# Walk-behind vacuum glazing robot

## Who needs it
A plant hire firm lends machines to glaziers who set heavy panes on building sites. Today a pane takes six people or a crane. Hirers change weekly, so the machine must prevent misuse and be simple to repair.

## What it must do
- Run on 24 V batteries, led by one person on foot.
- Carry a 500 kg pane close in, facing the wall.
- Hold 200 kg at 1.5 m ahead of the front axle, and with the pane's centre 2.9 m up.
- Set 200 kg a quarter turn to either side.
- Take panes upright from racks or flat from trestles, and set them upright.
- Turn a pane in its own plane when gripped 100 mm off centre.
- Shift it 70 mm sideways each way without moving the machine.
- Grip panes from 1.3 x 1.4 m upwards.

## Site
- Passes a 950 mm doorway; the gripping end may be stripped by hand.
- 80 mm ground clearance.
- At most 1,250 kg. For weak floors, the crew strips it to 850 kg in pieces under 25 kg.
- 3.5 km/h empty; short 10% ramps empty.
- Rain, dust, and floors strewn with screws and broken glass.
- 15 panes per charge, each with two minutes of lifting and two of driving. Charges overnight from a 230 V, 16 A socket.

## Standards
- EN 13155 for vacuum lifting on building sites, including failure of one holding circuit.
- EN 1175: no driving while plugged in.

## Business
- 60 machines a year; a mid-priced product.
- The maker is a small builder of mini cranes and steel structures. Sixty machines a year will not repay costly dies or moulds, and large weldments do not fit its milling machine.

# The design

**What the pane asks of the machine**

The pane hangs ahead of the front axle, so tipping comes first. With the boom drawn in and 5° below level, the cup face is 0.95 m ahead of that axle. A 500 kg pane then pulls with about 480 kg m. Other cases are the same pane on one vacuum circuit, a pane swung aside, and an empty climb.

**Keeping the rear wheels down**

1. *A telescopic boom with a load chart.* A fixed boom long enough for the reach would hold 500 kg at 1.5 m, or 750 kg m, which leaves little or no margin against tipping. An 800 mm telescope allows 500 kg drawn in, 350 kg half out and 250 kg at full stretch. With the boom level, it also pushes the pane straight into its frame.

2. *Ballast at the tail.* Legs ahead of the wheels would meet the wall or the rack. Twenty-two steel plates, 366 kg in all, sit about 1.37 m behind the front axle and add 500 kg m. I estimate 672 kg m of resistance against 441 at full stretch, a ratio of 1.52. Without ballast the rated pane tips the machine. A crew that has stripped it could still try to lift one, so a switch on each side looks at the outermost plate, and the controller raises no pane until both see theirs. With a plate missing and the nuts run home, the outermost stays at least 16 mm inside its place, out of the switch's sight. Plates weigh 15 or 19 kg and have hand slots.

3. *Drive in front, steering behind.* With the rated pane held low ahead, the front axle carries about 1.39 t and the rear only 230 kg, so drive and brake belong in front. Each front tyre takes 695 kg of its 900. All tyres are foam-filled, because of the screws and glass. A tiller turns the close rear pair 90° each way.

4. *Folding side legs.* Two pinned arms with rollers swing out to 6 mm above the floor. Above level, a swivelled pane is allowed only when switches see both legs out.

**Carrying the boom's moment to the wheels**

5. *A low tub with 10 mm sills.* The front axle's 1.39 t acts 0.89 m ahead of the middle bulkhead: 12 kN m. The two sills alone, 157 deep, have 82 cm³, giving about 150 MPa in S355. The worst place is estimated at 200 MPa, still to be tested. Flanges tie each fold to the column.

6. *Rolled boom sections.* The outer boom is 150 x 100 x 5 and the inner 120 x 80 x 6, both S355. At full stretch the pad centres are still 395 apart. The lower mouth pad carries about 24 kN, or 4.4 MPa on 100 x 54 of acetal. The inner tube sees 7.8 kN m on about 70 cm³, or 110 MPa. Each pad has a shim, since rolled sections vary.

**Moving half a tonne slowly**

7. *Hydraulics.* Lifting needs about 49 kN at a lever of 313 mm. Screw actuators of that force would be bulky and costly; one 2 kW pack serves every powered boom and head movement.

| Axis | Needs | Has |
|---|---|---|
| Lift, two 50 mm bores | 15 kN m near level; 9.5 fully raised | 19 kN m fully down, 21 near level, 14 fully raised, at 180 bar |
| Telescope, 40/25 | 6 kN of weight at 55°, plus pad friction | 22 kN out, 13.5 kN in |
| Head tilt, 63/28 | 3.2 kN m from the pane, about 0.6 from the head | 4.45 kN m with the boom fully raised and the head level; with the head 30° lower, about 3.2 against 3.3 needed, so with the boom fully raised and a full load the controller must stop the head 15° below level |
| Side shift, 32/20 | 6 kN if the head lies on its side, plus friction | 8.8 kN |
| Pane rotation | 4.9 kN x 0.10 m = 490 N m | 600 N m |
| Travel | 1.3 kN on a 10% ramp, empty | 0.97 kN rated, 2.3 kN peak |

The pack's 5 L/min raises the boom at nearly 4° a second. Valves on the lift, telescope and tilt cylinders hold the load if a hose fails.

**Placing the pane**

8. *Tilt through rockers and links.* A cylinder acting directly on the head would give too little swing. The linkage gives 140°. With the boom's 75° this covers cups facing down, ahead and up.

9. *Swivel by hand.* A motor here would add weight at the worst place. A 25 mm index pin locks every 45°, at 60 mm radius. If 500 kg is swung aside with the head on its side, the moment is about 2.5 kN m, putting 42 kN on the pin.

10. *Shift, then rotate.* Two 40 mm rods give 80 mm each way. A self-locking 62:1 worm drive turns the pane and needs no brake. Its rotary union passes both vacuum circuits.

**Never dropping the glass**

11. *Six 300 mm cups on two uprights.* At 2.5 kN each they hold 15 kN in shear, three times the rated pane. Each upright has three seats on the crossbar; the closest pair covers 1,116 x 1,250 mm.

12. *Crossed circuits.* If each circuit served one upright, losing the other would load its end cups with over 4 kN each, and the pane would slip. Instead, each circuit has the end cups of one upright and the middle cup of the other. The lone cup then takes 2.28 kN of its 2.5 if the pane is centred. With the pane's centre 100 mm towards it, it takes 2.53, past its rating, so the limit for vacuum alone must be reworked for off-centre grips before release.

13. *Holding without software.* Each pump runs from the switch on its tank, and the vacuum valves stay where they were last put. Release takes the key and two shrouded buttons, 273 apart, held for 2 s.

**Power, hoses and cables**

Two 12 V, 150 Ah batteries lie along the sills with only clamps, cables and the hood above them. The drive's enable line runs through the charger's inhibit contact and through a contact in the charging inlet, which any plug opens. The charger's contact alone would not sense a lead in a dead socket. Hoses loop ahead of the column and pass the telescope in a cable chain. Wrapped bundles with slack cross the wrist.

**Making sixty a year**

- Plates: laser- or plasma-cut, folded where needed. Flat blanks and simple bends are enough; some holes are reamed or tapped, and the swivel lugs are bevelled for their welds.
- Booms, uprights, posts and blocks: sawn from stock, then drilled or bored.
- Bosses: cut from tube, and bored once welded.
- Kingpin, hubs and pins: turned. Boom and wrist pins are 42CrMo4, ground and chromed.
- Column, tail, cheeks and nose: welded and bored as small groups that fit the mill, then joined to the larger frames.
- Hood: ABS drawn over one raised tool, with draft on its side steps.
- Pads: acetal, milled or laser-cut.
- Bought: transaxle, wheels, cylinders, power pack, valves, slewing drive, cups, vacuum sets, batteries, bearings and chain.

**Assembly and service**

1. Weld the frame from the floor up; coat it and press in the bushes.
2. Fit steering, transaxle, wheels and legs.
3. Hang the ballast before anything overhangs.
4. Fit lift cylinders, power pack, valves and electrics; batteries last.
5. Fit console and hood.
6. Slide the booms together, shim the pads, and pin the boom to the column.
7. Add wrist, shift, rotator and cup frame; lift the hood off to lay the hoses, bleed and proof-load.

The hood comes off with four hand-turned screws. Each battery needs two clamps and its terminals undone.

**Check against the brief**

| Target | Verdict |
|---|---|
| 24 V, led by one person | Met: two 12 V batteries in series; effort at the tiller to be tested |
| 500 kg close in | Forces met; stability to be tested |
| 200 kg at 1.5 m | Charted 250 kg at 1.72 m; stability to be tested |
| 200 kg at 2.9 m up | Charted 250 kg at 3.26 m; stability to be tested |
| 200 kg a quarter turn aside | Charted 250 kg drawn in; legs out above level; to be tested |
| Upright and flat panes | Met; flat panes up to about 0.8 m high with the boom drawn in |
| 100 mm off centre | Met: 122 mm at 500 kg |
| 70 mm shift | Met: 80 mm |
| 1.3 x 1.4 m pane | Met |
| 950 mm doorway | Met: 829 mm, with uprights off (one hex-key screw each) and crossbar turned vertical |
| 80 mm clearance | Met: 100 mm |
| 1,250 kg; 850 kg stripped | Estimated 1,000 to 1,120 kg, and 760 kg or less without ballast; to be weighed |
| Stripped pieces under 25 kg | Met: ballast plates 19 kg at most |
| 3.5 km/h | Met: 4 km/h |
| 10% ramp, empty | Met for short runs, above rated torque |
| 15 panes per charge | About 2.1 of 3.6 kWh; to be tested |
| Overnight charging | 25 A charger for 150 Ah; to be tested |
| Rain, dust, debris | To be tested |
| EN 13155 | Missed by vacuum alone above 270 kg, or less if gripped off centre; slings are then required |
| EN 1175 drive inhibit | Met: the inlet's contact breaks the enable line whenever a plug is in, from a live or a dead socket |
| Mid-priced | Not costed; bought parts and shop hours must be priced before release |

Weak spots, each open until what it names is done:
- With the pane centred, one circuit holds only about 1.35 times the rated pane, and its lone cup reaches its rating at about 1.1 times. Slings pass through holes in the hub disc, but nothing makes a hirer fit them: once a pane above the limit for vacuum alone leaves its rack or trestles, the controller must let it only be set back, until switches on the cup frame report the slings fastened. They must do so by radio, since the rotary union carries only air. Until then the brief's call to prevent misuse is missed. How the slings fasten, where the switches sit and which radio link may be trusted to free a lift are still to be worked out. The model below has neither these switches nor the index pin's latch, and both hold up its release.
- The stability ratio rests on the heavier mass estimate. At 1,000 kg it falls to about 1.36 at full stretch, so weighing comes before rating.
- Nothing stops a user turning a 500 kg pane aside by hand. The alarm sounds, and only lowering or drawing in remains possible. The index pin needs a spring-closed latch that the controller opens only for a load that may be swung aside. Here too misuse is not prevented: the latch's bolt, its coil and their lead across the swivel are still to be worked out.
- Each ballast switch sees only one plate. If the nuts of a short stack are left loose, its outermost plate can slide out and pass for a full stack. Each side needs a device that weighs or counts all its plates; the model has none yet.
- A battery weighs 44 kg and needs two people. It must get handles or lifting points, which are not drawn yet.

design.py (build123d, millimetres) builds the pieces and their assembly, and ends with product, the parts list, where each made piece names the folder of its shop programs. Its other words: bodies: what moves as one, the first standing still; joins: how the copies of a body hold; joints: a tree, each at 0 in the pose drawn; stops: copies that meet at the end of a range; loops: pins that close a linkage; rolls: how it runs on the floor; springs: their two ends; cables: drawn only; order: each copy with the way it comes from, and how far; show: about six seconds of the product at work; along: threaded on before the wire is fixed; carries: the load of its use; yearly: how many are made in a year; spec: the ratings, loads, sizes and flows of such a product; drives: what moves each axis; tools: tool points with their payload. Part 1 of 6:

FILE: design.py
"""Walk-behind glazing robot: 24 V electro-hydraulic, front drive, telescopic boom, six suction cups, 500 kg."""

import math
from collections import defaultdict
from functools import cache
from itertools import accumulate

from build123d import *


def polar(origin, length, angle):
    return origin[0] + length * math.cos(math.radians(angle)), origin[1] + length * math.sin(math.radians(angle))


def heading(a, b):
    return math.degrees(math.atan2(b[1] - a[1], b[0] - a[0]))


def apex(a, from_a, b, from_b):
    """The point at these distances from a and b, on the left of the line between them."""
    base = math.dist(a, b)
    return polar(a, from_a, heading(a, b) + math.degrees(math.acos((from_a**2 + base**2 - from_b**2) / (2 * from_a * base))))


# ---------------------------------------------------------------- sizes
# x points to the glass and the origin lies on the floor under the kingpin. The right-hand side is -y.
SIDES = {"right": -1, "left": 1}
HEAVY, PLATE, MEDIUM, THIN, SHEET = 20, 12, 10, 6, 4  # plate thicknesses
SKIN = 2  # sheet of the console and the chain tray
WELD_GAP = 0.4  # a welded boss in its cut hole
LEAD_IN = 0.8  # chamfer on pins, bores and spigots
CLEAR = {3: 3.4, 5: 5.5, 6: 6.6, 8: 9, 10: 11, 12: 13}  # clearance holes by thread

# Pins and bushes
PIN, MAIN_PIN, GUIDE_D = 25, 30, 40
PIN_PLAY, GUIDE_PLAY = 0.06, 0.1  # come off the pins and the guide rods
BUSH = {PIN: (28, 25), MAIN_PIN: (34, 30), GUIDE_D: (44, 30)}  # outside and length of the composite bushes
WASHER_D, GUIDE_WASHER_D, WASHER_T = 38, 48, 6
PIN_THREAD, PIN_THREAD_DEPTH = 8, 18
BOSS_D, MAIN_BOSS_D = 40, 52
SEAT_GRIP, BALL_GRIP = 0.05, 0.015  # interference of bushes and taper cups, and of ball bearings' outer rings
WIDE_WASHER = (6.4, 18, 1.6)  # ISO 7093, under screws that bear on plastic
GROMMETS = {"Web grommet": (40, 32, SHEET), "Console grommet": (40, 32, SKIN), "Bracket grommet": (30, 24, SHEET), "Tiller grommet": (12, 8, 3), "Sill grommet": (16, 11, MEDIUM)}  # hole, bore and panel
END_FLOAT = 0.5  # each side of a boss or eye
SPACER_D, SPACER_BORE, SHORT_SPACER, LONG_SPACER = 32, 26, 15, 48

# Wheels
WHEELBASE, TYRE_R = 1520, 195
RIM_R, BEAD_R, RIM_T = 110, 101, 3  # 8 inch rim
WHEEL_PCD, WHEEL_PILOT, WHEEL_DISC = 100, 60, 4  # 4 x 100 trailer hub pattern
HUB_FLANGE_D, HUB_FLANGE_T = 124, 12
FRONT_TRACK, FRONT_TYRE_W, FRONT_BEADS, FRONT_OFFSET = 664, 165, 134, 20
REAR_TRACK, REAR_TYRE_W, REAR_BEADS, REAR_OFFSET = 214, 110, 76, 5
TREAD_BLOCKS, TREAD_DEPTH = 40, 7
SADDLE, SADDLE_L, SADDLE_Y, SADDLE_BOLTS = 50, 130, 185, 96  # seats of the transaxle
AXLE_TUBE_D, AXLE_PAD_T = 60, 18

# Tub
BELLY, FLOOR_T, SILL_TOP, SILL_BEND = 100, 8, 265, 14
SILL_T = MEDIUM  # the sills carry the boom's moment to the front axle
DECK = BELLY + FLOOR_T
TUB_REAR, TUB_FRONT, TUB_Y, TUB_NOSE_Y, TUB_TAIL_Y = 310, 1650, 272, 232, 95
TUB = [(TUB_REAR, TUB_TAIL_Y), (565, TUB_Y), (1240, TUB_Y), (1310, TUB_NOSE_Y), (TUB_FRONT, TUB_NOSE_Y)]  # outer face of the left sill
BULKHEAD_X = 630  # a second bulkhead stands between the stabilisers' hinges
FLANGE_OPENING = (480, 175)  # rear and outer edge of the room that the sill's flange leaves to a lift cylinder
LIFT_FOOT, LIFT_Y = (565, 175), 100  # base pin of the lift cylinders
PIN_SLOT = (52, 34)  # the base pin goes in through this slot
ISOLATOR_Y, INLET_Y, FRONT_PANEL_Z = -140, 150, 215  # in the front plate
EARTH_STUD = (TUB_FRONT, 195, 240)

# Hood and guards
HOOD_REAR, HOOD_WALL, HOOD_LEAN, HOOD_DRAFT, HOOD_EDGE = 440, 5, 6, 3, 16
HOOD_TOP = [(380, 586), (1250, 517, 500), (1440, 452, 500), (1700, 325)]  # under the roof
HOOD_NOTCH = (600, 140)  # room for the lift cylinders
HOOD_SCOOPS = [(585, 1180, 312, 4, 0), (602, 1180, 351, 3, 1.5), (620, 1180, 390, 3, 3)]  # from, to, ledge height, depth, fall in degrees
HOOD_SCOOP_FLANK, HOOD_GAP = 20, 2  # the hood hangs on its tabs, clear of the sills
HOOD_TABS, HOOD_SCREW_UP, TAB_W = (735, 1130), 22, 40
GUARD = [(1330, 332), (1430, 412), (1570, 437), (1630, 437)]  # underside
GUARD_W, GUARD_T = 180, 3
GUARD_SCREWS = [(x, 246) for x in (1370, 1450, 1600)]

# Column and tail
PIVOT = (168, 1157)
COLUMN_Y = 37  # inner face
COLUMN_FRONT, COLUMN_REAR = ((262, 925), (400, 330)), ((205, 600), (112, 990))
FRONT_WEB, REAR_WEB = (55, 420), (10, 385)  # where the webs begin and end along these edges
STOP_ON_WEB, LOOM_ON_WEB = 30, 225
TAIL_X, TAIL_LOW, TAIL_TOP, TAIL_FRONT = -165, 410, 572, 330
TAIL_Y = COLUMN_Y + PLATE
BALLAST_T, INNER_PLATES, OUTER_PLATES = 20, 7, 4  # on each side
BALLAST_LOW, BALLAST_KNEE, BALLAST_FRONT = 404, 335, 380
BALLAST_LEG = [(195, BALLAST_LOW, 40), (268, BALLAST_KNEE, 20), (300, 250, 8), (436, 250, 8), (436, 520, 15)]
PEGS, PEG_D, PEG_CLEAR = [(-35, 520), (188, 520)], 30, 32
GRIP_SLOT = (115, 30)
BALLAST_Y = TAIL_Y + MEDIUM + (INNER_PLATES + OUTER_PLATES) * BALLAST_T
BALLAST_SWITCH = (BALLAST_LEG[-1][0] + 2, BALLAST_Y - 7, 270)  # its face, 2 ahead of the outermost plate's edge; with its nuts run home, a stack one plate short stays out of its sight
CLIP_WIRE, CLIP_HOLE, CLIP_NECK, CLIP_LEG, CLIP_TURN = 4, 4.5, 20, 24, 60  # DIN 11024 R-clip
PEG_PITCH, PEG_WASHER_T, PEG_NUT_T = 2, 4, 15  # M30 x 2
PEG_THREAD = (BALLAST_Y - 12, BALLAST_Y + 30)
PEG_ROOT, PEG_HOLE, PEG_END = TAIL_Y - 6, PEG_THREAD[1] + 6, PEG_THREAD[1] + 14

# Steering
STEER_ANGLE, STEER_LOCK = 7, 90
HEAD_TUBE_D, HEAD_TUBE_LOW, HEAD_TUBE_L, HEAD_TUBE_BORE = 82, 396, 184, 60
TAPER_BORE, TAPER_OD, TAPER_T, TAPER_CUP = 40, 68, 19, 14.5  # 32008 taper roller bearings
SEAL_T, LOWER_SEAT, UPPER_SEAT = 8, 28, 15
KINGPIN_D, KINGPIN_NECK, KINGPIN_TOP = 50, 36, 730
AXLE_BLOCK = 70
KINGPIN_FOOT = TYRE_R + AXLE_BLOCK / 2
LOWER_BEARING = HEAD_TUBE_LOW + LOWER_SEAT  # backs of the two cups
UPPER_BEARING = HEAD_TUBE_LOW + HEAD_TUBE_L - UPPER_SEAT
KINGPIN_THREAD = (UPPER_BEARING + TAPER_T - 1, UPPER_BEARING + TAPER_T + 15)  # M40 x 1.5 for a KM8 nut
HUB_BEARING_OD, HUB_BEARING_W, HUB_BARREL = 52, 15, 64  # 6205 ball bearings
HUB_INNER = AXLE_BLOCK / 2 + SHORT_SPACER
HUB_L = 2 * HUB_BEARING_W + LONG_SPACER
HUB_FACE = REAR_TRACK / 2 + REAR_OFFSET - HUB_INNER
TILLER_HUB_D, TILLER_HUB_LOW, TILLER_HUB_L, TILLER_FLAT = 70, 604, 96, 27
TILLER_BOLTS = (630, 668)
TILLER_Z, TILLER_H, TILLER_W, TILLER_WALL = 660, 60, 40, 3
TILLER_FEEDS, TILLER_BEND, TILLER_R = (73, 180, 115), 75, 210
TILLER_SOCKET, TILLER_SCREW, TILLER_LOOM = 65, (48, 12), 22
TILLER_PLAY = 0.5  # each side of the coated section in the head's socket; the screws draw its cheeks in
TILLER_BUTTON = [(-76, -8, 6), (-44, 2, 6)]  # on each flank of the head
TILLER_SLEEVE_D, TILLER_SLEEVE_THREAD = 12.5, 12  # takes the screws of the head
TILLER_END = (
    -TILLER_FLAT - TILLER_FEEDS[0] - TILLER_FEEDS[2] - 2 * TILLER_R * math.sin(math.radians(TILLER_BEND)) - TILLER_FEEDS[1] * math.cos(math.radians(TILLER_BEND)),
    TILLER_Z + 2 * TILLER_R * (1 - math.cos(math.radians(TILLER_BEND))) + TILLER_FEEDS[1] * math.sin(math.radians(TILLER_BEND)),
)

# Console
CONSOLE = [(-128, 745), (-128, 890), (-45, 890), (45, 1005), (104, 1005), (166, 745)]
CONSOLE_Y, CONSOLE_SEAT = 110, 738
CONSOLE_SCREWS = [(-35, 785), (25, 785)]
LEDGE_X, LEDGE_SCREWS = 45, (60, 92)  # hold the console bracket on the column
PANEL_HOLE, PANEL_THREAD = 22.3, 22  # IEC 60947-5-1 panel hole
GAUGE_D = 50
LEVER_X, LEVER_SWING, GATE, GATE_RIM = -92, 20, (60, 170), (4, 9)  # the rim's width and height
LEVER_Y, LEVER_CRANK, LEVER_H = 55, 110, 118  # cranked to the left, so that the boom's tail stays 100 from the knob (ISO 13854)
CONSOLE_SEAM = 41
PANEL_SWITCHES = [(36, 54 * (k - 1.5)) for k in range(4)]  # up the slope and across
CONSOLE_RELEASE = (124, 820)
SHROUD_D, SHROUD_BORE, SHROUD_H, BUTTON_H = 36, 28, 16, 9  # the cap of a release button lies 7 inside its shroud
PANEL_GAUGES, PANEL_METER = [(100, y) for y in (-56, 56)], (100, 0)
CONSOLE_STOP, CONSOLE_ALARM = (80, 925), (95, 830)  # on the left flank
CONSOLE_LOOM = (-40, 0)

# Stabilisers
STABILISER, STABILISER_Z, STABILISER_SWING = (1195, 325), 188, 90
STABILISER_DROP = 15.5  # the hinge leans, so the roller swings out to 6 above the floor
ARM, ARM_WALL, ARM_L, ARM_TAIL, LOCK_R, LOCK_D, LOCK_HOLE = 50, 5, 435, 28, 44, 12, 12.4
ROLLER_D, ROLLER_L, STUB_L, STUB_COLLAR = 90, 100, 30, 4
LUG_GAP = ARM + 2
ARM_REST_X, ARM_STOP_L = 810, 28
SILL_GROMMET_Z = 200  # for the lead of the switch that sees the arm at its stop

# Boom: x along it from the pivot, z square to it
BOOM_ANGLE, LIFT_RANGE = 5, (-25, 50)
BOOM_Z, BOOM_H, BOOM_W, BOOM_WALL, BOOM_TAIL, BOOM_MOUTH = 175, 150, 100, 5, -215, 1090
BOOM_TOP = BOOM_Z + BOOM_H / 2
COLLAR_L, COLLAR_WALL = 60, 10
SECTION_PLAY = 0.1  # each side of a rolled section; the weldment that goes over it is jigged to its measured width
CHEEK_Y, COLLAR_PLAY = BOOM_W / 2 + SECTION_PLAY, 1  # above and below the boom
COLLAR_X = BOOM_MOUTH - COLLAR_L / 2
LIFT_PIN, LIFT_EYE_W = (313, 12), 35
RING_D, RING_T, RING_SPIGOT = 64, 8, 44
INNER_H, INNER_W, INNER_WALL, INNER_TAIL, INNER_END = 120, 80, 6, -205, 1470
TELESCOPE_RANGE = (0, 800)
PAD_PLAY, PAD_W, TAIL_PAD_L, MOUTH_PAD_L = 0.3, 54, 80, 100  # the pads run greased
SHIM_T = 1.5  # under every pad; up to 3, chosen to suit the two sections and made up as the pads wear
PAD_T = (BOOM_H - INNER_H) / 2 - BOOM_WALL - SHIM_T - PAD_PLAY
SIDE_PAD_T, SIDE_PAD_L, SIDE_PAD_HOLE = 3, 100, 25.3  # the side pads are tall, to take the roll of a swivelled pane
TAIL_PAD_X, TAIL_PAD_SCREWS, PAD_SINK = INNER_TAIL + 50, (-22, 22), 18  # the countersink takes the heads 2 below the face
MOUTH_PAD_X, MOUTH_PAD_SCREWS = BOOM_MOUTH - MOUTH_PAD_L / 2, [(-30, -16), (-30, 16)]
INSERT_D, INSERT_L = 7, 6  # M6 brass inserts in the mouth pads
PLUG_Z, PLUG_D, PLUG_CAP_D, PLUG_SCREWS = 206, 25, 56, (-20, 20)
BUTTON_SPIGOT, BUTTON_XS = 16, (-30, 30)
RAM_Y, RAM_Z, RAM_BLOCK, RAM_BOLTS, RAM_SPIGOT = -95, 143, 66, 48, 36  # the telescope cylinder
RAM_TAIL, ROD_BLOCK_X, ROD_BLOCK_T, ROD_BLOCK_W = -75, 1330, 40, 70
ROD_HOLE, ROD_SHANK, ROD_THREAD, ROD_WASHER_T = 21, 16, 12, 6  # the rod floats 2.5 every way as the inner boom sags
ROD_SHOULDER = ROD_BLOCK_X + ROD_BLOCK_T + END_FLOAT
TRAY, TRAY_W, TRAY_H = (-60, 925), 80, 22
CARRIER, CARRIER_W, CARRIER_H, CARRIER_LOW, CARRIER_T, CARRIER_POST = (165, 1280), 72, 54, 292, 3, 60
CARRIER_EAR, CARRIER_BAND = (22, 22), (1118, 1138)
CHAIN_W, CHAIN_H, CHAIN_CHEEK, CHAIN_PITCH, CHAIN_R, CHAIN_FIXED_X = 62, 32, 5, 46, 85, 850
CHAIN_RUNS = (20, 6, 18, 4)  # links in the tray, in the loop, sagging, and in the carrier
CHAIN_LOW, CHAIN_HIGH = BOOM_TOP + SKIN + CHAIN_H / 2 + END_FLOAT, CARRIER_LOW + CARRIER_T + CHAIN_H / 2 + END_FLOAT
CHAIN_SCREW = (29, -5)  # from the pivot of an end bracket
LOOP_W, LOOP_T, LOOP_OUT, LOOP_SPAN, LOOP_Z, LOOP_XS = 25, 3, 40, 82, 195, (100, 430, 760)  # on the left flank; a hose's union passes beside the other hoses
PIPE_Y, STEEL_PIPE, PIPE_RETURN, PIPE_DOWN = -70, 10, ((1290, 215), (1106, 194)), (1380, 235)  # the rotator's two pipes, and where they are clamped
PIPE_CLAMP_AT = 80  # along the return; the side pads go in behind it
CANISTER, CANISTER_D, CANISTER_Z, CANISTER_SCREWS = (372, 660), 72, 16, [(440, 84), (580, 92)]
TILT_SENSOR, TILT_SENSOR_SCREWS = (190, 45), (-28, 28)
LENGTH_SENSOR, LENGTH_SENSOR_SCREWS = (510, 88), (-44, 44)
WIRE_Y, WIRE_Z, WIRE_LUG_X, WIRE_LENGTH = 82, 140, 1295, 2000  # its draw wire is 738 out with the boom in, and 1538 at full stretch

# Wrist, in the boom's axes
TILT_FOOT, HOOK_TIE, ROCKER_PIN, TILT_PIN = (968, 439), (1457, 321), (1508, 153), (1658, 155)
ROCKER_ANGLE, ROCKER_LINK, ROCKER_L, LINK_L, CRANK = 70.5, 276, 337, 274, 136
TILT_RANGE = (-90, 50)  # the cylinder's stroke; with the boom, the cups turn through 215 degrees
HOOK_Y = INNER_W / 2 + SECTION_PLAY
NOSE_Y = HOOK_Y + MEDIUM
LINK_Y, ROCKER_Y, BRACKET_Y = NOSE_Y + 1, NOSE_Y + PLATE + 2, NOSE_Y - PLATE - 2  # inner faces
LINK_TOP, ROD_PIN = polar(ROCKER_PIN, ROCKER_LINK, ROCKER_ANGLE), polar(ROCKER_PIN, ROCKER_L, ROCKER_ANGLE)
LINK_FOOT = apex(LINK_TOP, LINK_L, TILT_PIN, CRANK)

# Cylinders: bore, rod, outside, closed length, stroke, barrel length
LIFT_RAM = (50, 30, 60, 891, 375, 478)
TILT_RAM = (63, 28, 73, 484, 346, 450)
PISTON, RAM_BASE, LIFT_SLEEVE = 26, 38, 355
HEAD_VALVE_X, HEAD_VALVE_SCREWS, HEAD_VALVE_BASE = 215, (-35, 35), 42
PAYLOAD = 500  # kg, with the boom drawn in and the head straight

# Head: x towards the glass from the tilt pin
CRANK_PIN = polar((0, 0), CRANK, heading(TILT_PIN, LINK_FOOT) + BOOM_ANGLE)
SWIVEL_X, SWIVEL_SWING, SWIVEL_REACH, BRACKET_Z = 186, 90, 88, 72  # swung aside, the back passes outside the rockers
INDEX_R, INDEX_STEP, INDEX_D, INDEX_PLAY, INDEX_TRAVEL = 60, 45, 25, 0.08, 18
INDEX_SPIGOT, INDEX_BODY_D, INDEX_FLOOR, INDEX_TOP, INDEX_STEM = 34, 40, 70, 76, 10  # the plunger, from the top of its lug
INDEX_TIP, INDEX_LEAD, INDEX_SHOULDER, INDEX_THREAD_DEPTH = -HEAVY - INDEX_TRAVEL, 4, 26, 11
SPRING_WIRE, SPRING_D, SPRING_COILS, SPRING_FREE = 1.6, 20, 7, 58  # 18 N at rest, 42 N drawn back
SWITCH_D, SWITCH_L, SWITCH_SUNK = 12, 45, 1  # M12 x 1 proximity switches: one, set flush, sees the lower lug while the head is straight, one sunk in each stop sees its stabiliser when it is out, and one, set flush ahead of each ballast stack, sees its outermost plate
YOKE_Z, FLANGE_T = 86, 2
YOKE_R, YOKE_Y, YOKE_BEVEL = 32, 38, 8  # the lugs' roots are bevelled on both faces and welded right through; the inner weld is dressed flush
BACK_X, BACK_Z, BACK_T = SWIVEL_X + SWIVEL_REACH, 100, HEAVY  # the back carries the pane's whole moment in torsion
BACK_LAND, BACK_SHOULDERS = 14, (60, 120)  # in the middle it stands this far beyond the lugs, for their welds
HEAD_SENSOR = (168, -34)  # the head's inclinometer, on the left of the bracket
SHIFT_Y, SHIFT = 220, 80  # inner face of the cheeks; travel each way
GUIDE_X, GUIDE_Z, SHIFT_RAM_X = 345, 84, 322
SHIFT_SHIM = 3  # at each end of the shift rod; 1.5 to 4.5, chosen to suit the welded frame
SHIFT_ROD_Y = SHIFT_Y - SHIFT_SHIM
SHIFT_RAM_SEAT, SHIFT_PORT_LEAN = 34, 10  # the ports lean back, so that their hoses pass the upper rod
CARRIAGE_X, CARRIAGE_Y, CARRIAGE_Z, BLOCK_T, BLOCK_REAR, BLOCK_BOLT_Z = 378, 120, 118, 30, 298, 42
SLEW_X, SLEW_H, SLEW_R, SLEW_PCD, RING_PCD, SLEW_BORE = CARRIAGE_X + PLATE, 62, 96, 164, 120, 70
SLEW_BASE, SLEW_PILOT = 18, 25
UNION_IN, UNION_OUT = (14, -18.5, 22), (44, 24)  # push-in fittings of the rotary union: elbows behind the carriage, and straight ones through the disc
UNION_TAPS, TAP_THREAD, TAP_DEPTH = [(s * UNION_IN[0], 20) for s in SIDES.values()], 9.73, 10  # a G 1/8 gauge port in each passage of the union
CUP_SWITCH_D, CUP_SWITCH_L, CUP_SWITCH_THREAD = 16, 38, 7
SLEW_BOLTS = [polar((0, 0), SLEW_PCD / 2, a) for a in range(30, 360, 60)]
RING_BOLTS = [polar((0, 0), RING_PCD / 2, s * a) for s in (1, -1) for a in (45, 70, 110, 135)]
DISC_X, DISC_D, HOSE_HOLE = SLEW_X + SLEW_H, 300, 20
BAR, BAR_WALL, CROSSBAR_Y, UPRIGHT_Z, SLEEVE_T, SLEEVE_L = 50, 4, 870, 540, 5, 116
CROSSBAR_WALL, SLEEVE_HOLE = 5, 24
SLEEVE_PLAY = 1.6  # across the window, both ways: the bar's tolerance takes 0.5 of it and four coats of powder 0.32; the bolt draws bar and upright together
CRUSH_D, CRUSH_BORE, CRUSH_HOLE = 21.3, 13.3, 21.5  # pipe 21.3 x 4, welded through the hollow sections at each bolt
BRACE_W, BRACE_H = 16, 125
CROSSBAR_X = DISC_X + PLATE + BAR / 2
UPRIGHT_X = CROSSBAR_X + BAR
CUP_Y, CUP_PITCH, CUP_D, CUP_STEP = 808, 475, 300, 200
STEM_D, STEM_L, STEM_FLANGE_D, STEM_FLANGE_T, STEM_THREAD_DEPTH = 40, 40, 96, 8, 30
CUP_BOLTS = [polar((0, 0), 38, a) for a in range(45, 360, 90)]
CUP_PLATE, CUP_H, CUP_PORT_R, PORT_THREAD = 16, 34, 105, 13.16  # G 1/4 port
CUP_THREAD_DEPTH, CUP_TUBE, ELBOW_Z, ELBOW_REACH = 14, 6, 14.5, 21
CUP_X = UPRIGHT_X + BAR / 2 + STEM_L
LEVER_TURNS = {("right", -1): 150, ("right", 1): 100, ("left", -1): 180, ("left", 1): 130}
MANIFOLD_Y, MANIFOLD_SCREWS, MANIFOLD_H = 135, [(-22, -9), (22, 9)], 25
MANIFOLD_PORTS, MANIFOLD_INNER = (42, 28, 12), 8  # reach along and across the bar, and height; the inlet and the outlet to the far middle cup lie side by side

# Under the hood: the batteries lie along the sills with nothing over them, the oil and the control box between them, and the rest ahead of them
BATTERY, BATTERY_X, BATTERY_Y, TERMINALS = (483, 170, 240), 908, 163, [(215, y) for y in (45, -45)]
BATTERY_PLAY, BATTERY_STOP = 4, (300, 40)
CLAMP_W, CLAMP_REACH, FOAM_L, FOAM_T, FOAM_BITE = 32, 36, 22, 8, 0.3  # the foam is 12 thick when free, and is drawn as squeezed
POST, POST_H = 20, BATTERY[2] + FOAM_T
POST_XS = [BATTERY_X + s * ((BATTERY[0] + POST) / 2 + BATTERY_PLAY) for s in (-1, 1)]
CLAMP_POSTS = [(x, s * BATTERY_Y) for x in POST_XS for s in SIDES.values()]
POSTS = [(x, s * y) for x, y in ((POST_XS[0], 50), (POST_XS[1], 50), (1327, 196)) for s in SIDES.values()]
SHELF, SHELF_Z = [(641, 72), (1180, 72), (1180, 208), (1372, 208)], DECK + POST_H  # its left edge
SHELF_TOP = SHELF_Z + THIN
PACK_X, PACK_SCREWS, BANK_X, BANK_SCREWS, FOOT_T = 892, [(0, -54), (0, 54)], 768, [(-90, -49), (90, 49)], 8
PACK_FILLER, FILLER_OPENING, UNIT_FOOT = 236, (22, 44), 5
FLOOR_UNITS = {  # places, and the two screws from each
    "Charger": ([(1262, 0)], [(0, -84), (0, 84)]),
    "Vacuum tank": ([(1262, -152), (1262, 152)], [(-46, 46), (46, -46)]),
}
BOX_X, BOX, BOX_WALL, BOX_LID, BOX_PAD = 990, (190, 144, 78), 3, 4, 6
SHELF_UNITS = {
    "Control box": ([(BOX_X, 0)], [(-103, 0), (103, 0)]),
    "Main contactor": ([(1197, 0)], [(0, -38), (0, 38)]),
    "Fuse holder": ([(1200, 140)], [(0, -48), (0, 48)]),
    "Traction controller": ([(1296, 0)], [(-66, 42), (66, -42)]),
    "Vacuum pump": ([(1256, -130), (1256, 130)], [(-28, 0), (28, 0)]),
    "Vacuum valve": ([(1353, -125), (1353, 125)], [(0, -60), (0, 60)]),
}
LID_SCREWS = [(a * 86.5, b * 24) for a in (-1, 1) for b in (-1, 1)]
BOARD, BOARD_T, BOARD_SPACER = (160, 110), 1.6, 6
BOARD_HOLES = [(x, s * 50) for x in (-75, 0, 75) for s in SIDES.values()]
SOCKET_Y = 47
SOCKETS = {  # the place of each along its edge of the board, and the edge
    "boom": (-54, -1), "valve bank": (-22, -1), "right vacuum": (24, -1), "drive": (54, -1),
    "console": (-53, 1), "lift": (-20, 1), "left vacuum": (18, 1), "stabilisers": (38, 1), "supply": (56, 1),
}
HOSE, TUBE, GAUGE_TUBE, POWER, LOOM, LEAD = 11, 8, 4, 11, 8, 5  # diameters
GLAND_YS, GLAND_ZS, GLAND_T = (36, 48, 60), (50, 63), 8
GLANDS = {  # each lead's socket and diameter, and the column and row of its hole in the nearest corner of the box
    "head": ("boom", LOOM, 1, 0), "boom sensors": ("boom", LEAD, 2, 0), "valve bank": ("valve bank", LOOM, 1, 1),
    "console": ("console", LOOM, 2, 0), "right pressure": ("lift", LEAD, 1, 1), "left pressure": ("lift", LEAD, 2, 1),
    "contactor": ("drive", LEAD, 1, 1), "traction": ("drive", LEAD, 2, 0), "power pack": ("drive", LEAD, 1, 0), "charger": ("drive", LEAD, 0, 1), "right vacuum": ("right vacuum", LOOM, 2, 1),
    "plus": ("supply", LEAD, 2, 0), "minus": ("supply", LEAD, 1, 0), "left vacuum": ("left vacuum", LOOM, 2, 1),
    "right stabiliser": ("stabilisers", LEAD, 0, 1), "left stabiliser": ("stabilisers", LEAD, 1, 1),
    "right ballast": ("boom", LEAD, 2, 1), "left ballast": ("lift", LEAD, 1, 0),
}

PIN_LENGTHS = {  # diameter and length
    "Boom pin": (MAIN_PIN, 2 * (CHEEK_Y + PLATE + RING_T)),
    "Lift top pin": (PIN, 2 * (LIFT_Y + END_FLOAT) + LIFT_EYE_W),
    "Lift foot pin": (PIN, 2 * (2 * LIFT_Y - TAIL_Y - SHORT_SPACER + PLATE)),
    "Hook pin": (PIN, 2 * NOSE_Y),
    "Rocker pin": (PIN, 2 * (ROCKER_Y + PLATE)),
    "Tilt pin": (PIN, 2 * (NOSE_Y + PLATE)),
    "Link pin": (PIN, 2 * (LINK_Y + PLATE)),
    "Swivel pin": (MAIN_PIN, 2 * (YOKE_Z + HEAVY)),
    "Guide rod": (GUIDE_D, 2 * (SHIFT_Y + PLATE)),
    "Stabiliser pin": (PIN, LUG_GAP + 2 * MEDIUM),
    "Rear axle": (PIN, 2 * (HUB_INNER + HUB_L + SHORT_SPACER)),
}
LIFT_LUG_Y = PIN_LENGTHS["Lift foot pin"][1] / 2 - PLATE


# ---------------------------------------------------------------- sketches and features
UP = (0, 0, 1)
STANDING = (Align.CENTER, Align.CENTER, Align.MIN)
CUT = Mode.SUBTRACT


def outline(*corners):
    """A polygon; a corner (x, y, r) is rounded."""
    with BuildSketch() as sketch:
        Polygon(*[corner[:2] for corner in corners], align=None)
        for x, y, *radius in corners:
            if radius:
                fillet(sketch.vertices().sort_by_distance((x, y, 0))[0], radius[0])
    return sketch.sketch


def rectangle(x0, x1, y0, y1, r=0):
    return outline(*[(x, y, r) if r else (x, y) for x, y in ((x0, y0), (x1, y0), (x1, y1), (x0, y1))])


def lobes(*circles):
    """The outline of a belt laid anticlockwise round circles (x, y, r); r is 0 at a sharp corner and negative in a hollow."""
    runs = []
    for a, b in zip(circles, circles[1:] + circles[:1]):
        angle = heading(a, b) + math.degrees(math.asin((a[2] - b[2]) / math.dist(a[:2], b[:2])))
        runs.append((polar(a, a[2], angle - 90), polar(b, b[2], angle - 90), angle))
    with BuildSketch() as sketch:
        with BuildLine():
            for (start, end, angle), following in zip(runs, runs[1:] + runs[:1]):
                Line(start, end)
                if math.dist(end, following[0]) > 1e-6:
                    TangentArc(end, following[0], tangent=polar((0, 0), 1, angle))
        make_face()
    return sketch.sketch


def turns(points):
    """How far a line turns to the left at each of its points."""
    return [0, *[(heading(b, c) - heading(a, b) + 180) % 360 - 180 for a, b, c in zip(points, points[1:], points[2:])], 0]


def shifted(points, distance):
    """The line that runs this far to the left of the given one."""
    ways = [heading(a, b) for a, b in zip(points, points[1:])]
    return [polar(p, distance / math.cos(math.radians(turn / 2)), way + turn / 2 + 90) for p, way, turn in zip(points, ways[:1] + ways, turns(points))]


def strip(points, t, r):
    """The section of a folded sheet that lies to the left of a line, with bends of inner radius r."""
    right = [(*p[:2], r + t * (turn > 0)) if turn else p[:2] for p, turn in zip(points, turns(points))]
    left = [(*p, r + t * (turn < 0)) if turn else p for p, turn in zip(shifted(points, t), turns(points))]
    return outline(*right, *left[::-1])


def box_section(w, h, wall):
    """Cold-formed hollow section to EN 10219."""
    with BuildSketch() as section:
        RectangleRounded(w, h, 2 * wall)
        RectangleRounded(w - 2 * wall, h - 2 * wall, wall, mode=CUT)
    return section.sketch


def tube(w, h, wall, x0, x1, z=0):
    extrude(Plane.YZ.offset(x0) * Pos(0, z) * box_section(w, h, wall), x1 - x0, dir=(1, 0, 0))


def flat(profile, t):
    extrude(profile, t, dir=UP)


def sideways(profile, y0, y1, mode=Mode.ADD):
    """A profile in x and z, drawn out from y0 to y1."""
    extrude(Plane.XZ.offset(-y0) * profile, y1 - y0, dir=(0, 1, 0), mode=mode)


def turned(*profile, mode=Mode.ADD):
    """A profile of radii and heights, revolved about z."""
    revolve(Plane.XZ * outline(*profile), Axis.Z, mode=mode)


def block(x0, x1, y0, y1, z0, z1, r=0, mode=Mode.ADD):
    extrude(Pos(0, 0, z0) * rectangle(x0, x1, y0, y1, r), z1 - z0, dir=UP, mode=mode)


def along(point, direction, x=None):
    return Location(Plane(point, x_dir=x, z_dir=direction))


def round_bar(d, start, end, mode=Mode.ADD):
    run = Vector(end) - Vector(start)
    with Locations(along(start, run)):
        Cylinder(d / 2, run.length, align=STANDING, mode=mode)


def hexagon(flats, start, end, mode=Mode.ADD):
    run = Vector(end) - Vector(start)
    with BuildSketch() as section:
        RegularPolygon(flats / 2, 6, major_radius=False)
    extrude(along(start, run) * section.sketch, run.length, dir=run.normalized(), mode=mode)


def pipe(d, r, *points):
    """A bent pipe or wire."""
    with BuildLine() as path:
        FilletPolyline(*points, radius=r)
    with BuildSketch() as section:
        Circle(d / 2)
    sweep(along(path.line @ 0, path.line % 0) * section.sketch, path.line)


def holes(d, *points):
    with Locations(*points):
        Hole(d / 2)


def sleeve_profile(outside, bore, length, edge=LEAD_IN):
    a, b = bore / 2, outside / 2
    return [(a + edge, 0), (b - edge, 0), (b, edge), (b, length - edge), (b - edge, length), (a + edge, length), (a, length - edge), (a, edge)]


def tapped_end(z, way, d=PIN_THREAD, depth=PIN_THREAD_DEPTH):
    """The profile of a tapped hole in a shaft's end, with its tapping drill; way is 1 where the end looks up."""
    core = {5: 4.2, 6: 5, 8: 6.8, 12: 10.2}[d] / 2
    drilled = depth + 0.6 * d
    return [(0, z - way * (drilled + core * math.tan(math.radians(20)))), (core, z - way * drilled), (core, z - way * depth), (d / 2, z - way * depth), (d / 2, z)]


# ---------------------------------------------------------------- axes of the main links
STEERING = Rot(0, 0, STEER_ANGLE)
BOOM = Pos(PIVOT[0], 0, PIVOT[1]) * Rot(0, -BOOM_ANGLE, 0)
HEAD = Pos((BOOM * Pos(TILT_PIN[0], 0, TILT_PIN[1])).position)
LIFT_TOP = polar(PIVOT, math.hypot(*LIFT_PIN), heading((0, 0), LIFT_PIN) + BOOM_ANGLE)
LIFT_OUT = math.dist(LIFT_FOOT, LIFT_TOP) - LIFT_RAM[3]
TILT_OUT = math.dist(TILT_FOOT, ROD_PIN) - TILT_RAM[3]


def aimed(a, b, y=0):
    """At a, with x pointing to b; both are given in x and z."""
    return Pos(a[0], y, a[1]) * Rot(0, -heading(a, b), 0)


CHAIN_BEND = 2 * math.degrees(math.asin(CHAIN_PITCH / 2 / CHAIN_R))


def chain_headings(rolled=0):
    """Of each link, when so many have left the tray; the boom runs out by two pitches for each."""
    tray, loop, sagging, carried = CHAIN_RUNS
    turn = [180 - (k + 0.5) * CHAIN_BEND for k in range(loop)]
    rise = sum(polar((0, 0), CHAIN_PITCH, a)[1] for a in turn)
    sag = math.degrees(math.asin((CHAIN_HIGH - CHAIN_LOW - rise) / (sagging * CHAIN_PITCH)))
    return [180] * (tray - rolled) + turn + [sag] * sagging + [0] * (carried + rolled)


CHAIN_PIVOTS = list(accumulate(chain_headings(), lambda pivot, way: polar(pivot, CHAIN_PITCH, way), initial=(CHAIN_FIXED_X, CHAIN_LOW)))
CHAIN_MOVING_X = CHAIN_PIVOTS[-1][0]
SLOPE = aimed(CONSOLE[2], CONSOLE[3])
TAB = Pos(0, TUB_Y - THIN, SILL_TOP) * Rot(HOOD_LEAN, 0, 0)  # on the inside of the hood's left wall
ISOLATOR, INLET = [along((TUB_FRONT + THIN, y, FRONT_PANEL_Z), (1, 0, 0), (0, 1, 0)) for y in (ISOLATOR_Y, INLET_Y)]
SILL_GROMMET = {s: along(((TUB[2][0] + TUB[3][0]) / 2, s * (TUB_Y + TUB_NOSE_Y) / 2, SILL_GROMMET_Z), (*polar((0, 0), 1, s * (heading(*TUB[2:4]) + 90)), 0)) for s in SIDES.values()}
CONSOLE_INLET = (math.dist(*COLUMN_REAR) - LOOM_ON_WEB + 16, 0)
BALLAST_SWITCH_AT = {s: along((BALLAST_SWITCH[0], s * BALLAST_SWITCH[1], BALLAST_SWITCH[2]), (1, 0, 0)) for s in SIDES.values()}


# ---------------------------------------------------------------- frame
def screws_of(units):
    return [(x + u, y + v) for places, screws in units.values() for x, y in places for u, v in screws]


@cache
def make_floor():
    left = [(TUB_REAR - MEDIUM, TUB_TAIL_Y), TUB[0], *[(*p, SILL_BEND + SILL_T) for p in TUB[1:-1]], (TUB_FRONT + THIN, TUB_NOSE_Y)]
    with BuildPart() as floor:
        flat(outline(*[(x, -y, *r) for x, y, *r in left], *left[::-1]), FLOOR_T)
        holes(8, *[(PACK_X + x, y) for x, y in PACK_SCREWS])
        holes(5, *screws_of(FLOOR_UNITS))
        holes(20, (450, 0), (1000, 0), (1400, 0))  # drains
    return floor.part


def sill(s):
    line = [(x, s * y) for x, y in TUB]
    with BuildPart() as plate:
        extrude(Pos(0, 0, DECK) * strip(line[::-s], SILL_T, SILL_BEND), SILL_TOP - DECK, dir=UP)
        with BuildSketch(Plane.XZ):
            with Locations((WHEELBASE, SILL_TOP)):
                SlotCenterToCenter(2 * (SILL_TOP - TYRE_R), AXLE_TUBE_D + 10, rotation=90)  # the transaxle drops in here
        extrude(amount=2 * TUB_Y, both=True, mode=CUT)
        for facet, run in ((line[:2], -1), (line[1:3], 1)):  # the slot runs through the bend, square to each facet
            way, reach = heading(*facet), (PIN_SLOT[0] - PIN_SLOT[1]) / 2
            centre = polar(line[1], run * reach, way)
            with BuildSketch(Plane((*centre, LIFT_FOOT[1]), x_dir=(*polar((0, 0), 1, way), 0), z_dir=(*polar((0, 0), 1, way + 90), 0))):
                Circle(PIN_SLOT[1] / 2)
                with Locations((-run * reach / 2, 0)):
                    Rectangle(reach, PIN_SLOT[1])
            extrude(amount=2 * SILL_T, both=True, mode=CUT)
        for x, z in GUARD_SCREWS:
            round_bar(6, (x, 0, z), (x, s * TUB_Y, z), CUT)
        with Locations(SILL_GROMMET[s]):
            Cylinder(GROMMETS["Sill grommet"][0] / 2, 3 * SILL_T, mode=CUT)
    return plate.part


@cache
def make_right_sill():
    return sill(SIDES["right"])


@cache
def make_left_sill():
    return sill(SIDES["left"])


@cache
def make_sill_flange():
    """Ties the left sill's top edge and its fold to the column and the middle bulkhead."""
    rear, fold, _ = shifted(TUB[:3], -SILL_T)
    start = (TUB_REAR, rear[1] - (rear[0] - TUB_REAR) * math.tan(math.radians(heading(rear, fold))))
    x, y = FLANGE_OPENING
    with BuildPart() as plate:
        flat(outline((TUB_REAR, TAIL_Y), (x, TAIL_Y), (x, y, 60), (BULKHEAD_X, y), (BULKHEAD_X, fold[1]), (*fold, SILL_BEND), start), MEDIUM)
    return plate.part


@cache
def make_rear_bulkhead():
    with BuildPart() as plate:
        flat(rectangle(-TUB_TAIL_Y, TUB_TAIL_Y, DECK, SILL_TOP), MEDIUM)
    return plate.part


@cache
def make_middle_bulkhead():
    with BuildPart() as plate:
        flat(rectangle(SILL_T - TUB_Y, TUB_Y - SILL_T, DECK, SILL_TOP), MEDIUM)
    return plate.part


@cache
def make_front_plate():
    with BuildPart() as plate:
        flat(rectangle(-TUB_NOSE_Y, TUB_NOSE_Y, DECK, SILL_TOP), THIN)
        holes(PANEL_HOLE, (ISOLATOR_Y, FRONT_PANEL_Z), (INLET_Y, FRONT_PANEL_Z))
    return plate.part


@cache
def make_column_plate():
    rear_x, crown = COLUMN_REAR[0][0], 40
    ledge = polar(COLUMN_REAR[0], (CONSOLE_SEAT - COLUMN_REAR[0][1]) / math.sin(math.radians(heading(*COLUMN_REAR))), heading(*COLUMN_REAR))
    with BuildPart() as plate:
        flat(outline(
            (TUB_REAR, DECK), (BULKHEAD_X, DECK), (BULKHEAD_X, SILL_TOP), (420, SILL_TOP, 60), COLUMN_FRONT[1], COLUMN_FRONT[0], (215, 1115), PIVOT, (133, 1135), (*COLUMN_REAR[1], 100),
            ledge, (LEDGE_X, CONSOLE_SEAT), (LEDGE_X, CONSOLE_SEAT - 24, 5), (187, 680, 30), COLUMN_REAR[0], (rear_x, TAIL_LOW - 10, 20), (TUB_REAR, SILL_TOP + 5, 10),
        ), PLATE)
        flat(lobes((133, 1135, 0), (215, 1115, 0), (*PIVOT, crown)), PLATE)
        holes(MAIN_BOSS_D + WELD_GAP, PIVOT)
        holes(PIN, LIFT_FOOT)
        for x in LEDGE_SCREWS:
            round_bar(6, (x, CONSOLE_SEAT, PLATE / 2), (x, CONSOLE_SEAT - 15, PLATE / 2), CUT)
            round_bar(5, (x, CONSOLE_SEAT, PLATE / 2), (x, CONSOLE_SEAT - 19, PLATE / 2), CUT)
    return plate.part


@cache
def make_front_web():
    with BuildPart() as plate:
        flat(rectangle(*FRONT_WEB, -COLUMN_Y, COLUMN_Y), SHEET)
        holes(PANEL_HOLE, (FRONT_WEB[0] + STOP_ON_WEB, 0))
    return plate.part


@cache
def make_rear_web():
    with BuildPart() as plate:
        flat(rectangle(*REAR_WEB, -COLUMN_Y, COLUMN_Y), SHEET)
        holes(GROMMETS["Web grommet"][0], (LOOM_ON_WEB, 0))
    return plate.part


@cache
def make_lift_lug():
    x, z = LIFT_FOOT
    with BuildPart() as lug:
        flat(lobes((x - 70, DECK, 0), (BULKHEAD_X, DECK, 0), (BULKHEAD_X, z + 36, 0), (x, z, 36)), PLATE)
        holes(PIN, LIFT_FOOT)
    return lug.part


@cache
def make_tail_side():
    ear = MEDIUM / 2
    with BuildPart() as plate:
        flat(outline((TAIL_X, TAIL_LOW), (TAIL_FRONT, TAIL_LOW, 15), (TAIL_FRONT, TAIL_TOP, 15), (50, TAIL_TOP), (25, TAIL_TOP + 28), (ear, TAIL_TOP + 28), (ear, TAIL_TOP), (TAIL_X, TAIL_TOP)), MEDIUM)
        holes(PEG_D + WELD_GAP, *PEGS)
    return plate.part


@cache
def make_tail_lid():
    with BuildPart() as plate:
        flat(rectangle(TAIL_X + MEDIUM, COLUMN_REAR[0][0], -TAIL_Y, TAIL_Y), MEDIUM)
        holes(HEAD_TUBE_D + WELD_GAP, (0, 0))
    return plate.part


@cache
def make_tail_end():
    with BuildPart() as plate:
        flat(rectangle(-TAIL_Y, TAIL_Y, TAIL_LOW, TAIL_TOP), MEDIUM)
    return plate.part


def head_tube_profile():
    seat, bore, outside, e, top = (TAPER_OD - SEAT_GRIP) / 2, HEAD_TUBE_BORE / 2, HEAD_TUBE_D / 2, LEAD_IN, HEAD_TUBE_L
    return [(seat + e, 0), (outside - e, 0), (outside, e), (outside, top - e), (outside - e, top), (seat + e, top), (seat, top - e), (seat, top - UPPER_SEAT), (bore, top - UPPER_SEAT), (bore, LOWER_SEAT), (seat, LOWER_SEAT), (seat, e)]


@cache
def make_head_tube():
    with BuildPart() as head_tube:
        turned(*head_tube_profile())
    return head_tube.part


def boss(outside, bore, length):
    with BuildPart() as piece:
        turned(*sleeve_profile(outside, bore, length))
    return piece.part


BOSSES = {  # outside, bore, length
    "Pivot boss": (MAIN_BOSS_D, BUSH[MAIN_PIN][0], 2 * (CHEEK_Y - END_FLOAT)),
    "Lift boss": (BOSS_D, PIN, 2 * (LIFT_Y - END_FLOAT) - LIFT_EYE_W),
    "Wide boss": (BOSS_D, BUSH[PIN][0], 2 * (ROCKER_Y - END_FLOAT)),
    "Narrow boss": (BOSS_D, BUSH[PIN][0], 2 * (NOSE_Y - END_FLOAT)),
    "Swivel boss": (MAIN_BOSS_D, BUSH[MAIN_PIN][0], 2 * (YOKE_Z - FLANGE_T - END_FLOAT)),
    "Short spacer": (SPACER_D, SPACER_BORE, SHORT_SPACER),
    "Long spacer": (SPACER_D, SPACER_BORE, LONG_SPACER),
    "Hook spacer": (SPACER_D, SPACER_BORE, 2 * HOOK_Y),
    "Crossbar tube": (CRUSH_D, CRUSH_BORE, BAR),
    "Upright tube": (CRUSH_D, CRUSH_BORE, BAR - BAR_WALL),
}


@cache
def make_boss(name):
    return boss(*BOSSES[name])


def peg_end():
    """Thread and neck, measured from the middle of the machine."""
    r, neck, shoulder = PEG_D / 2, CLIP_NECK / 2, PEG_THREAD[1]
    return [(r, shoulder - PEG_PITCH), (r - PEG_PITCH, shoulder), (neck, shoulder), (neck, PEG_END - 2), (neck - 2, PEG_END), (0, PEG_END)]


def ballast_peg_profile():
    return [(0, PEG_ROOT), (PEG_D / 2, PEG_ROOT), *peg_end()]


def ballast_bar_profile():
    return [*[(r, -z) for r, z in peg_end()[::-1]], *peg_end()]


@cache
def make_ballast_peg():
    with BuildPart() as peg:
        turned(*ballast_peg_profile())
        round_bar(CLIP_HOLE, (0, -PEG_D, PEG_HOLE), (0, PEG_D, PEG_HOLE), CUT)
    return peg.part


@cache
def make_ballast_bar():
    with BuildPart() as bar:
        turned(*ballast_bar_profile())
        for z in (-PEG_HOLE, PEG_HOLE):
            round_bar(CLIP_HOLE, (0, -PEG_D, z), (0, PEG_D, z), CUT)
    return bar.part


@cache
def make_axle_saddle():
    with BuildPart() as saddle:
        block(-SADDLE_L / 2, SADDLE_L / 2, -SADDLE / 2, SADDLE / 2, 0, SADDLE)
        for x in (-SADDLE_BOLTS / 2, SADDLE_BOLTS / 2):
            revolve(Pos(x, 0) * (Plane.XZ * outline(*tapped_end(SADDLE, 1, 12, 26), (0, SADDLE))), Axis((x, 0, 0), UP), mode=CUT)
    return saddle.part


@cache
def make_shelf_post():
    with BuildPart() as post:
        block(-POST / 2, POST / 2, -POST / 2, POST / 2, 0, POST_H)
        turned(*tapped_end(POST_H, 1), (0, POST_H), mode=CUT)
    return post.part


@cache
def make_battery_stop():
    (x0, x1), top = [BATTERY_X + s * BATTERY_STOP[0] / 2 for s in (-1, 1)], DECK + BATTERY_STOP[1]
    with BuildPart() as stop:
        flat(outline((x0, DECK), (x1, DECK), (x1, top, 10), (x0, top, 10)), THIN)
    return stop.part


@cache
def make_battery_clamp():
    """From its post towards the battery."""
    with BuildPart() as clamp:
        flat(rectangle(-POST / 2, CLAMP_REACH, -CLAMP_W / 2, CLAMP_W / 2, 3), THIN)
        holes(CLEAR[8], (0, 0))
    return clamp.part


@cache
def make_hood_tab():
    """The hood's wall lies on z = 0."""
    with BuildPart() as tab:
        top = HOOD_SCREW_UP + 14
        flat(outline((-TAB_W / 2, END_FLOAT), (TAB_W / 2, END_FLOAT), (TAB_W / 2, top, 5), (-TAB_W / 2, top, 5)), THIN)
        holes(6, (0, HOOD_SCREW_UP))
    return tab.part


def to_sill(z):
    """From the stabiliser's leaning hinge, at this height along it."""
    lean = math.radians(STABILISER_DROP)
    return (STABILISER[1] - TUB_Y + z * math.sin(lean)) / math.cos(lean)


def stabiliser_lug(underside):
    """Round the hinge pin; the sill lies towards +y."""
    reach, r = to_sill(underside), LOCK_R + 18
    with BuildPart() as lug:
        flat(outline((-r, reach), (-r, -r, r - 4), (ARM / 2 + 16, -r, 6), (ARM / 2 + 16, reach)), MEDIUM)
        holes(PIN, (0, 0))
        holes(LOCK_HOLE, (-LOCK_R, 0), (0, -LOCK_R))
    return lug.part


@cache
def make_upper_stabiliser_lug():
    return stabiliser_lug(LUG_GAP / 2)


@cache
def make_lower_stabiliser_lug():
    return stabiliser_lug(-LUG_GAP / 2 - MEDIUM)

@cache
def make_stabiliser_stop():
    with BuildPart() as stop:
        flat(rectangle(0, ARM_STOP_L, -LUG_GAP / 2, LUG_GAP / 2), MEDIUM)
        holes(SWITCH_D, (ARM_STOP_L / 2, 0))
    return stop.part


@cache
def make_stabiliser_rest():
    z = LUG_GAP / 2
    with BuildPart() as rest:
        flat(outline((ARM / 2, -z), (to_sill(-z), -z), (to_sill(z), z), (ARM / 2, z)), MEDIUM)
    return rest.part


@cache
def make_switch_bracket():
    """Stands out from the sill, ahead of the outer ballast."""
    x, y, z = BALLAST_SWITCH
    (x0, y0), (x1, y1) = TUB[:2]
    foot = y0 + (x + MEDIUM - x0) * (y1 - y0) / (x1 - x0)
    with BuildPart() as bracket:
        flat(outline((foot, SILL_TOP - 60), (y + 14, z - 14, 6), (y + 14, z + 14, 6), (y - 14, z + 14, 6), (foot, SILL_TOP - 3)), MEDIUM)
        holes(SWITCH_D, (y, z))
    return bracket.part


@cache
def make_console_bracket():
    y, top = CONSOLE_Y - SKIN, CONSOLE_SCREWS[0][1] + 16
    x0, x1 = CONSOLE[0][0] + 6, CONSOLE[5][0] - 22
    with BuildPart() as bracket:
        extrude(Plane.YZ.offset(x0) * strip([(-y, top), (-y, CONSOLE_SEAT), (y, CONSOLE_SEAT), (y, top)], SHEET, SHEET), x1 - x0, dir=(1, 0, 0))
        for x, z in CONSOLE_SCREWS:
            round_bar(CLEAR[8], (x, -CONSOLE_Y, z), (x, CONSOLE_Y, z), CUT)
        holes(GROMMETS["Bracket grommet"][0], (*CONSOLE_LOOM, CONSOLE_SEAT))
        holes(CLEAR[6], *[(x, s * (COLUMN_Y + PLATE / 2), CONSOLE_SEAT) for x in LEDGE_SCREWS for s in SIDES.values()])
    return bracket.part


@cache
def make_shelf():
    (u, v), x = FILLER_OPENING, PACK_X + PACK_FILLER
    with BuildPart() as shelf:
        flat(outline(*[(x, -y, 5) for x, y in SHELF], *[(*p, 5) for p in SHELF[::-1]]), THIN)
        block(x - u, x + u, -v, v, 0, THIN, 10, CUT)  # for the oil filler and the power pack's cables
        holes(CLEAR[8], *POSTS)
        holes(8, *[(BANK_X + x, y) for x, y in BANK_SCREWS])
        holes(5, *screws_of(SHELF_UNITS))
    return shelf.part


@cache
def make_control_board():
    with BuildPart() as board:
        flat(rectangle(-BOARD[0] / 2, BOARD[0] / 2, -BOARD[1] / 2, BOARD[1] / 2), BOARD_T)
        holes(3.2, *BOARD_HOLES)
    return board.part


# ---------------------------------------------------------------- hood, guards, ballast, console
def hood_form(grow):
    """The solid that the hood is drawn over, grown by this much. It runs on below the sills' top and behind the hood."""
    lean = math.radians(HOOD_LEAN)
    rear = polar(TUB[0], 100, heading(TUB[0], TUB[1]))
    left = [rear, *TUB[1:-1], (TUB_FRONT + THIN, TUB_NOSE_Y)]
    plan = [*[(x, -y) for x, y in left], *left[::-1]]
    roof = [(*p, c[2] + grow) if len(c) > 2 else p for p, c in zip(shifted(HOOD_TOP, grow), HOOD_TOP)]
    levels = []
    for z in (SILL_TOP - 20, HOOD_TOP[0][1] + 15):
        inset = THIN + (z - SILL_TOP) * math.tan(lean) - grow / math.cos(lean)
        levels.append(Pos(0, 0, z) * outline(*[(*p, 70 - inset if turn > 0 else 30 + inset) if turn else p for p, turn in zip(shifted(plan, inset), turns(plan))]))
    with BuildPart() as form:
        loft(levels, ruled=True)
        sideways(outline(*roof, (roof[-1][0], 0), (roof[0][0], 0)), -2 * TUB_Y, 2 * TUB_Y, Mode.INTERSECT)
        top = [face for face in form.faces() if face.normal_at().Z > 0.8]
        rim = [e for face in top for e in face.edges() if abs(e.center().Y) > 1 or e.center().X > TUB_FRONT - 30]
        fillet(rim, HOOD_EDGE + grow)
        for x0, x1, z, depth, fall in HOOD_SCOOPS:
            sunk, flank = HOOD_WALL - grow, math.radians(HOOD_SCOOP_FLANK)
            wall_y = TUB_Y - THIN + HOOD_WALL - (z - SILL_TOP) * math.tan(lean)
            for s in SIDES.values():
                bed = Pos(x0, s * (wall_y - depth - sunk), z) * Rot(HOOD_DRAFT * s, 0, 0) * Rot(0, fall, 0)
                steps = [(out, sunk * math.tan(flank / 2) + out / math.tan(flank)) for out in (0, 12)]
                loft([bed * (Plane.XZ.offset(-s * out) * rectangle(-g, x1 - x0 + g, -g, 140 + g, 36 + g)) for out, g in steps], ruled=True, mode=CUT)
    return form.part


@cache
def make_hood():
    with BuildPart() as hood:
        add(hood_form(HOOD_WALL))
        add(hood_form(0), mode=CUT)
        block(HOOD_REAR, 2 * TUB_FRONT, -2 * TUB_Y, 2 * TUB_Y, SILL_TOP, 2 * TAIL_TOP, mode=Mode.INTERSECT)
        block(0, HOOD_NOTCH[0], -HOOD_NOTCH[1], HOOD_NOTCH[1], TAIL_LOW, 2 * TAIL_TOP, 20, CUT)
        for screw in hood_screws():
            round_bar(CLEAR[6], *[(Pos(0, 0, -HOOD_GAP) * screw * Pos(0, 0, z)).position for z in (-2 * HOOD_WALL, HOOD_WALL)], CUT)
    return hood.part


def hood_screws():
    skin = HOOD_WALL + HOOD_GAP * math.sin(math.radians(HOOD_LEAN))
    return [Pos(x, 0, 0) * Rot(0, 0, turn) * TAB * along((0, skin, HOOD_SCREW_UP), (0, 1, 0), (-1, 0, 0)) for turn in (180, 0) for x in HOOD_TABS]


@cache
def make_guard():
    with BuildPart() as guard:
        sideways(strip(GUARD, GUARD_T, 5), -GUARD_W / 2, GUARD_W / 2)
        tip = guard.edges().filter_by(Axis.Z).group_by(Axis.X)[-1]
        fillet(tip, 15)
    return guard.part


@cache
def make_guard_web():
    low = GUARD_SCREWS[0][1] - 16
    with BuildPart() as web:
        flat(outline((GUARD[0][0], low, 8), (GUARD[-1][0] - 15, low, 8), (GUARD[-1][0] - 15, GUARD[-1][1]), *[(*p, 5) for p in GUARD[2:0:-1]], GUARD[0]), SHEET)
        holes(CLEAR[6], *GUARD_SCREWS)
    return web.part


def ballast(*lower_front):
    with BuildPart() as plate:
        flat(outline((TAIL_X, BALLAST_LOW, 8), *lower_front, (BALLAST_FRONT, TAIL_TOP, 15), (TAIL_X, TAIL_TOP, 8)), BALLAST_T)
        with BuildSketch():
            with Locations(((PEGS[0][0] + PEGS[1][0]) / 2, PEGS[0][1])):
                SlotOverall(*GRIP_SLOT)
        extrude(amount=BALLAST_T, mode=CUT)
        holes(PEG_CLEAR, *PEGS)
    return plate.part


@cache
def make_outer_ballast():
    return ballast(*BALLAST_LEG)


@cache
def make_inner_ballast():
    return ballast(*BALLAST_LEG[:2], (BALLAST_FRONT, BALLAST_KNEE, 8))  # its leg ends at the knee, to clear the tub
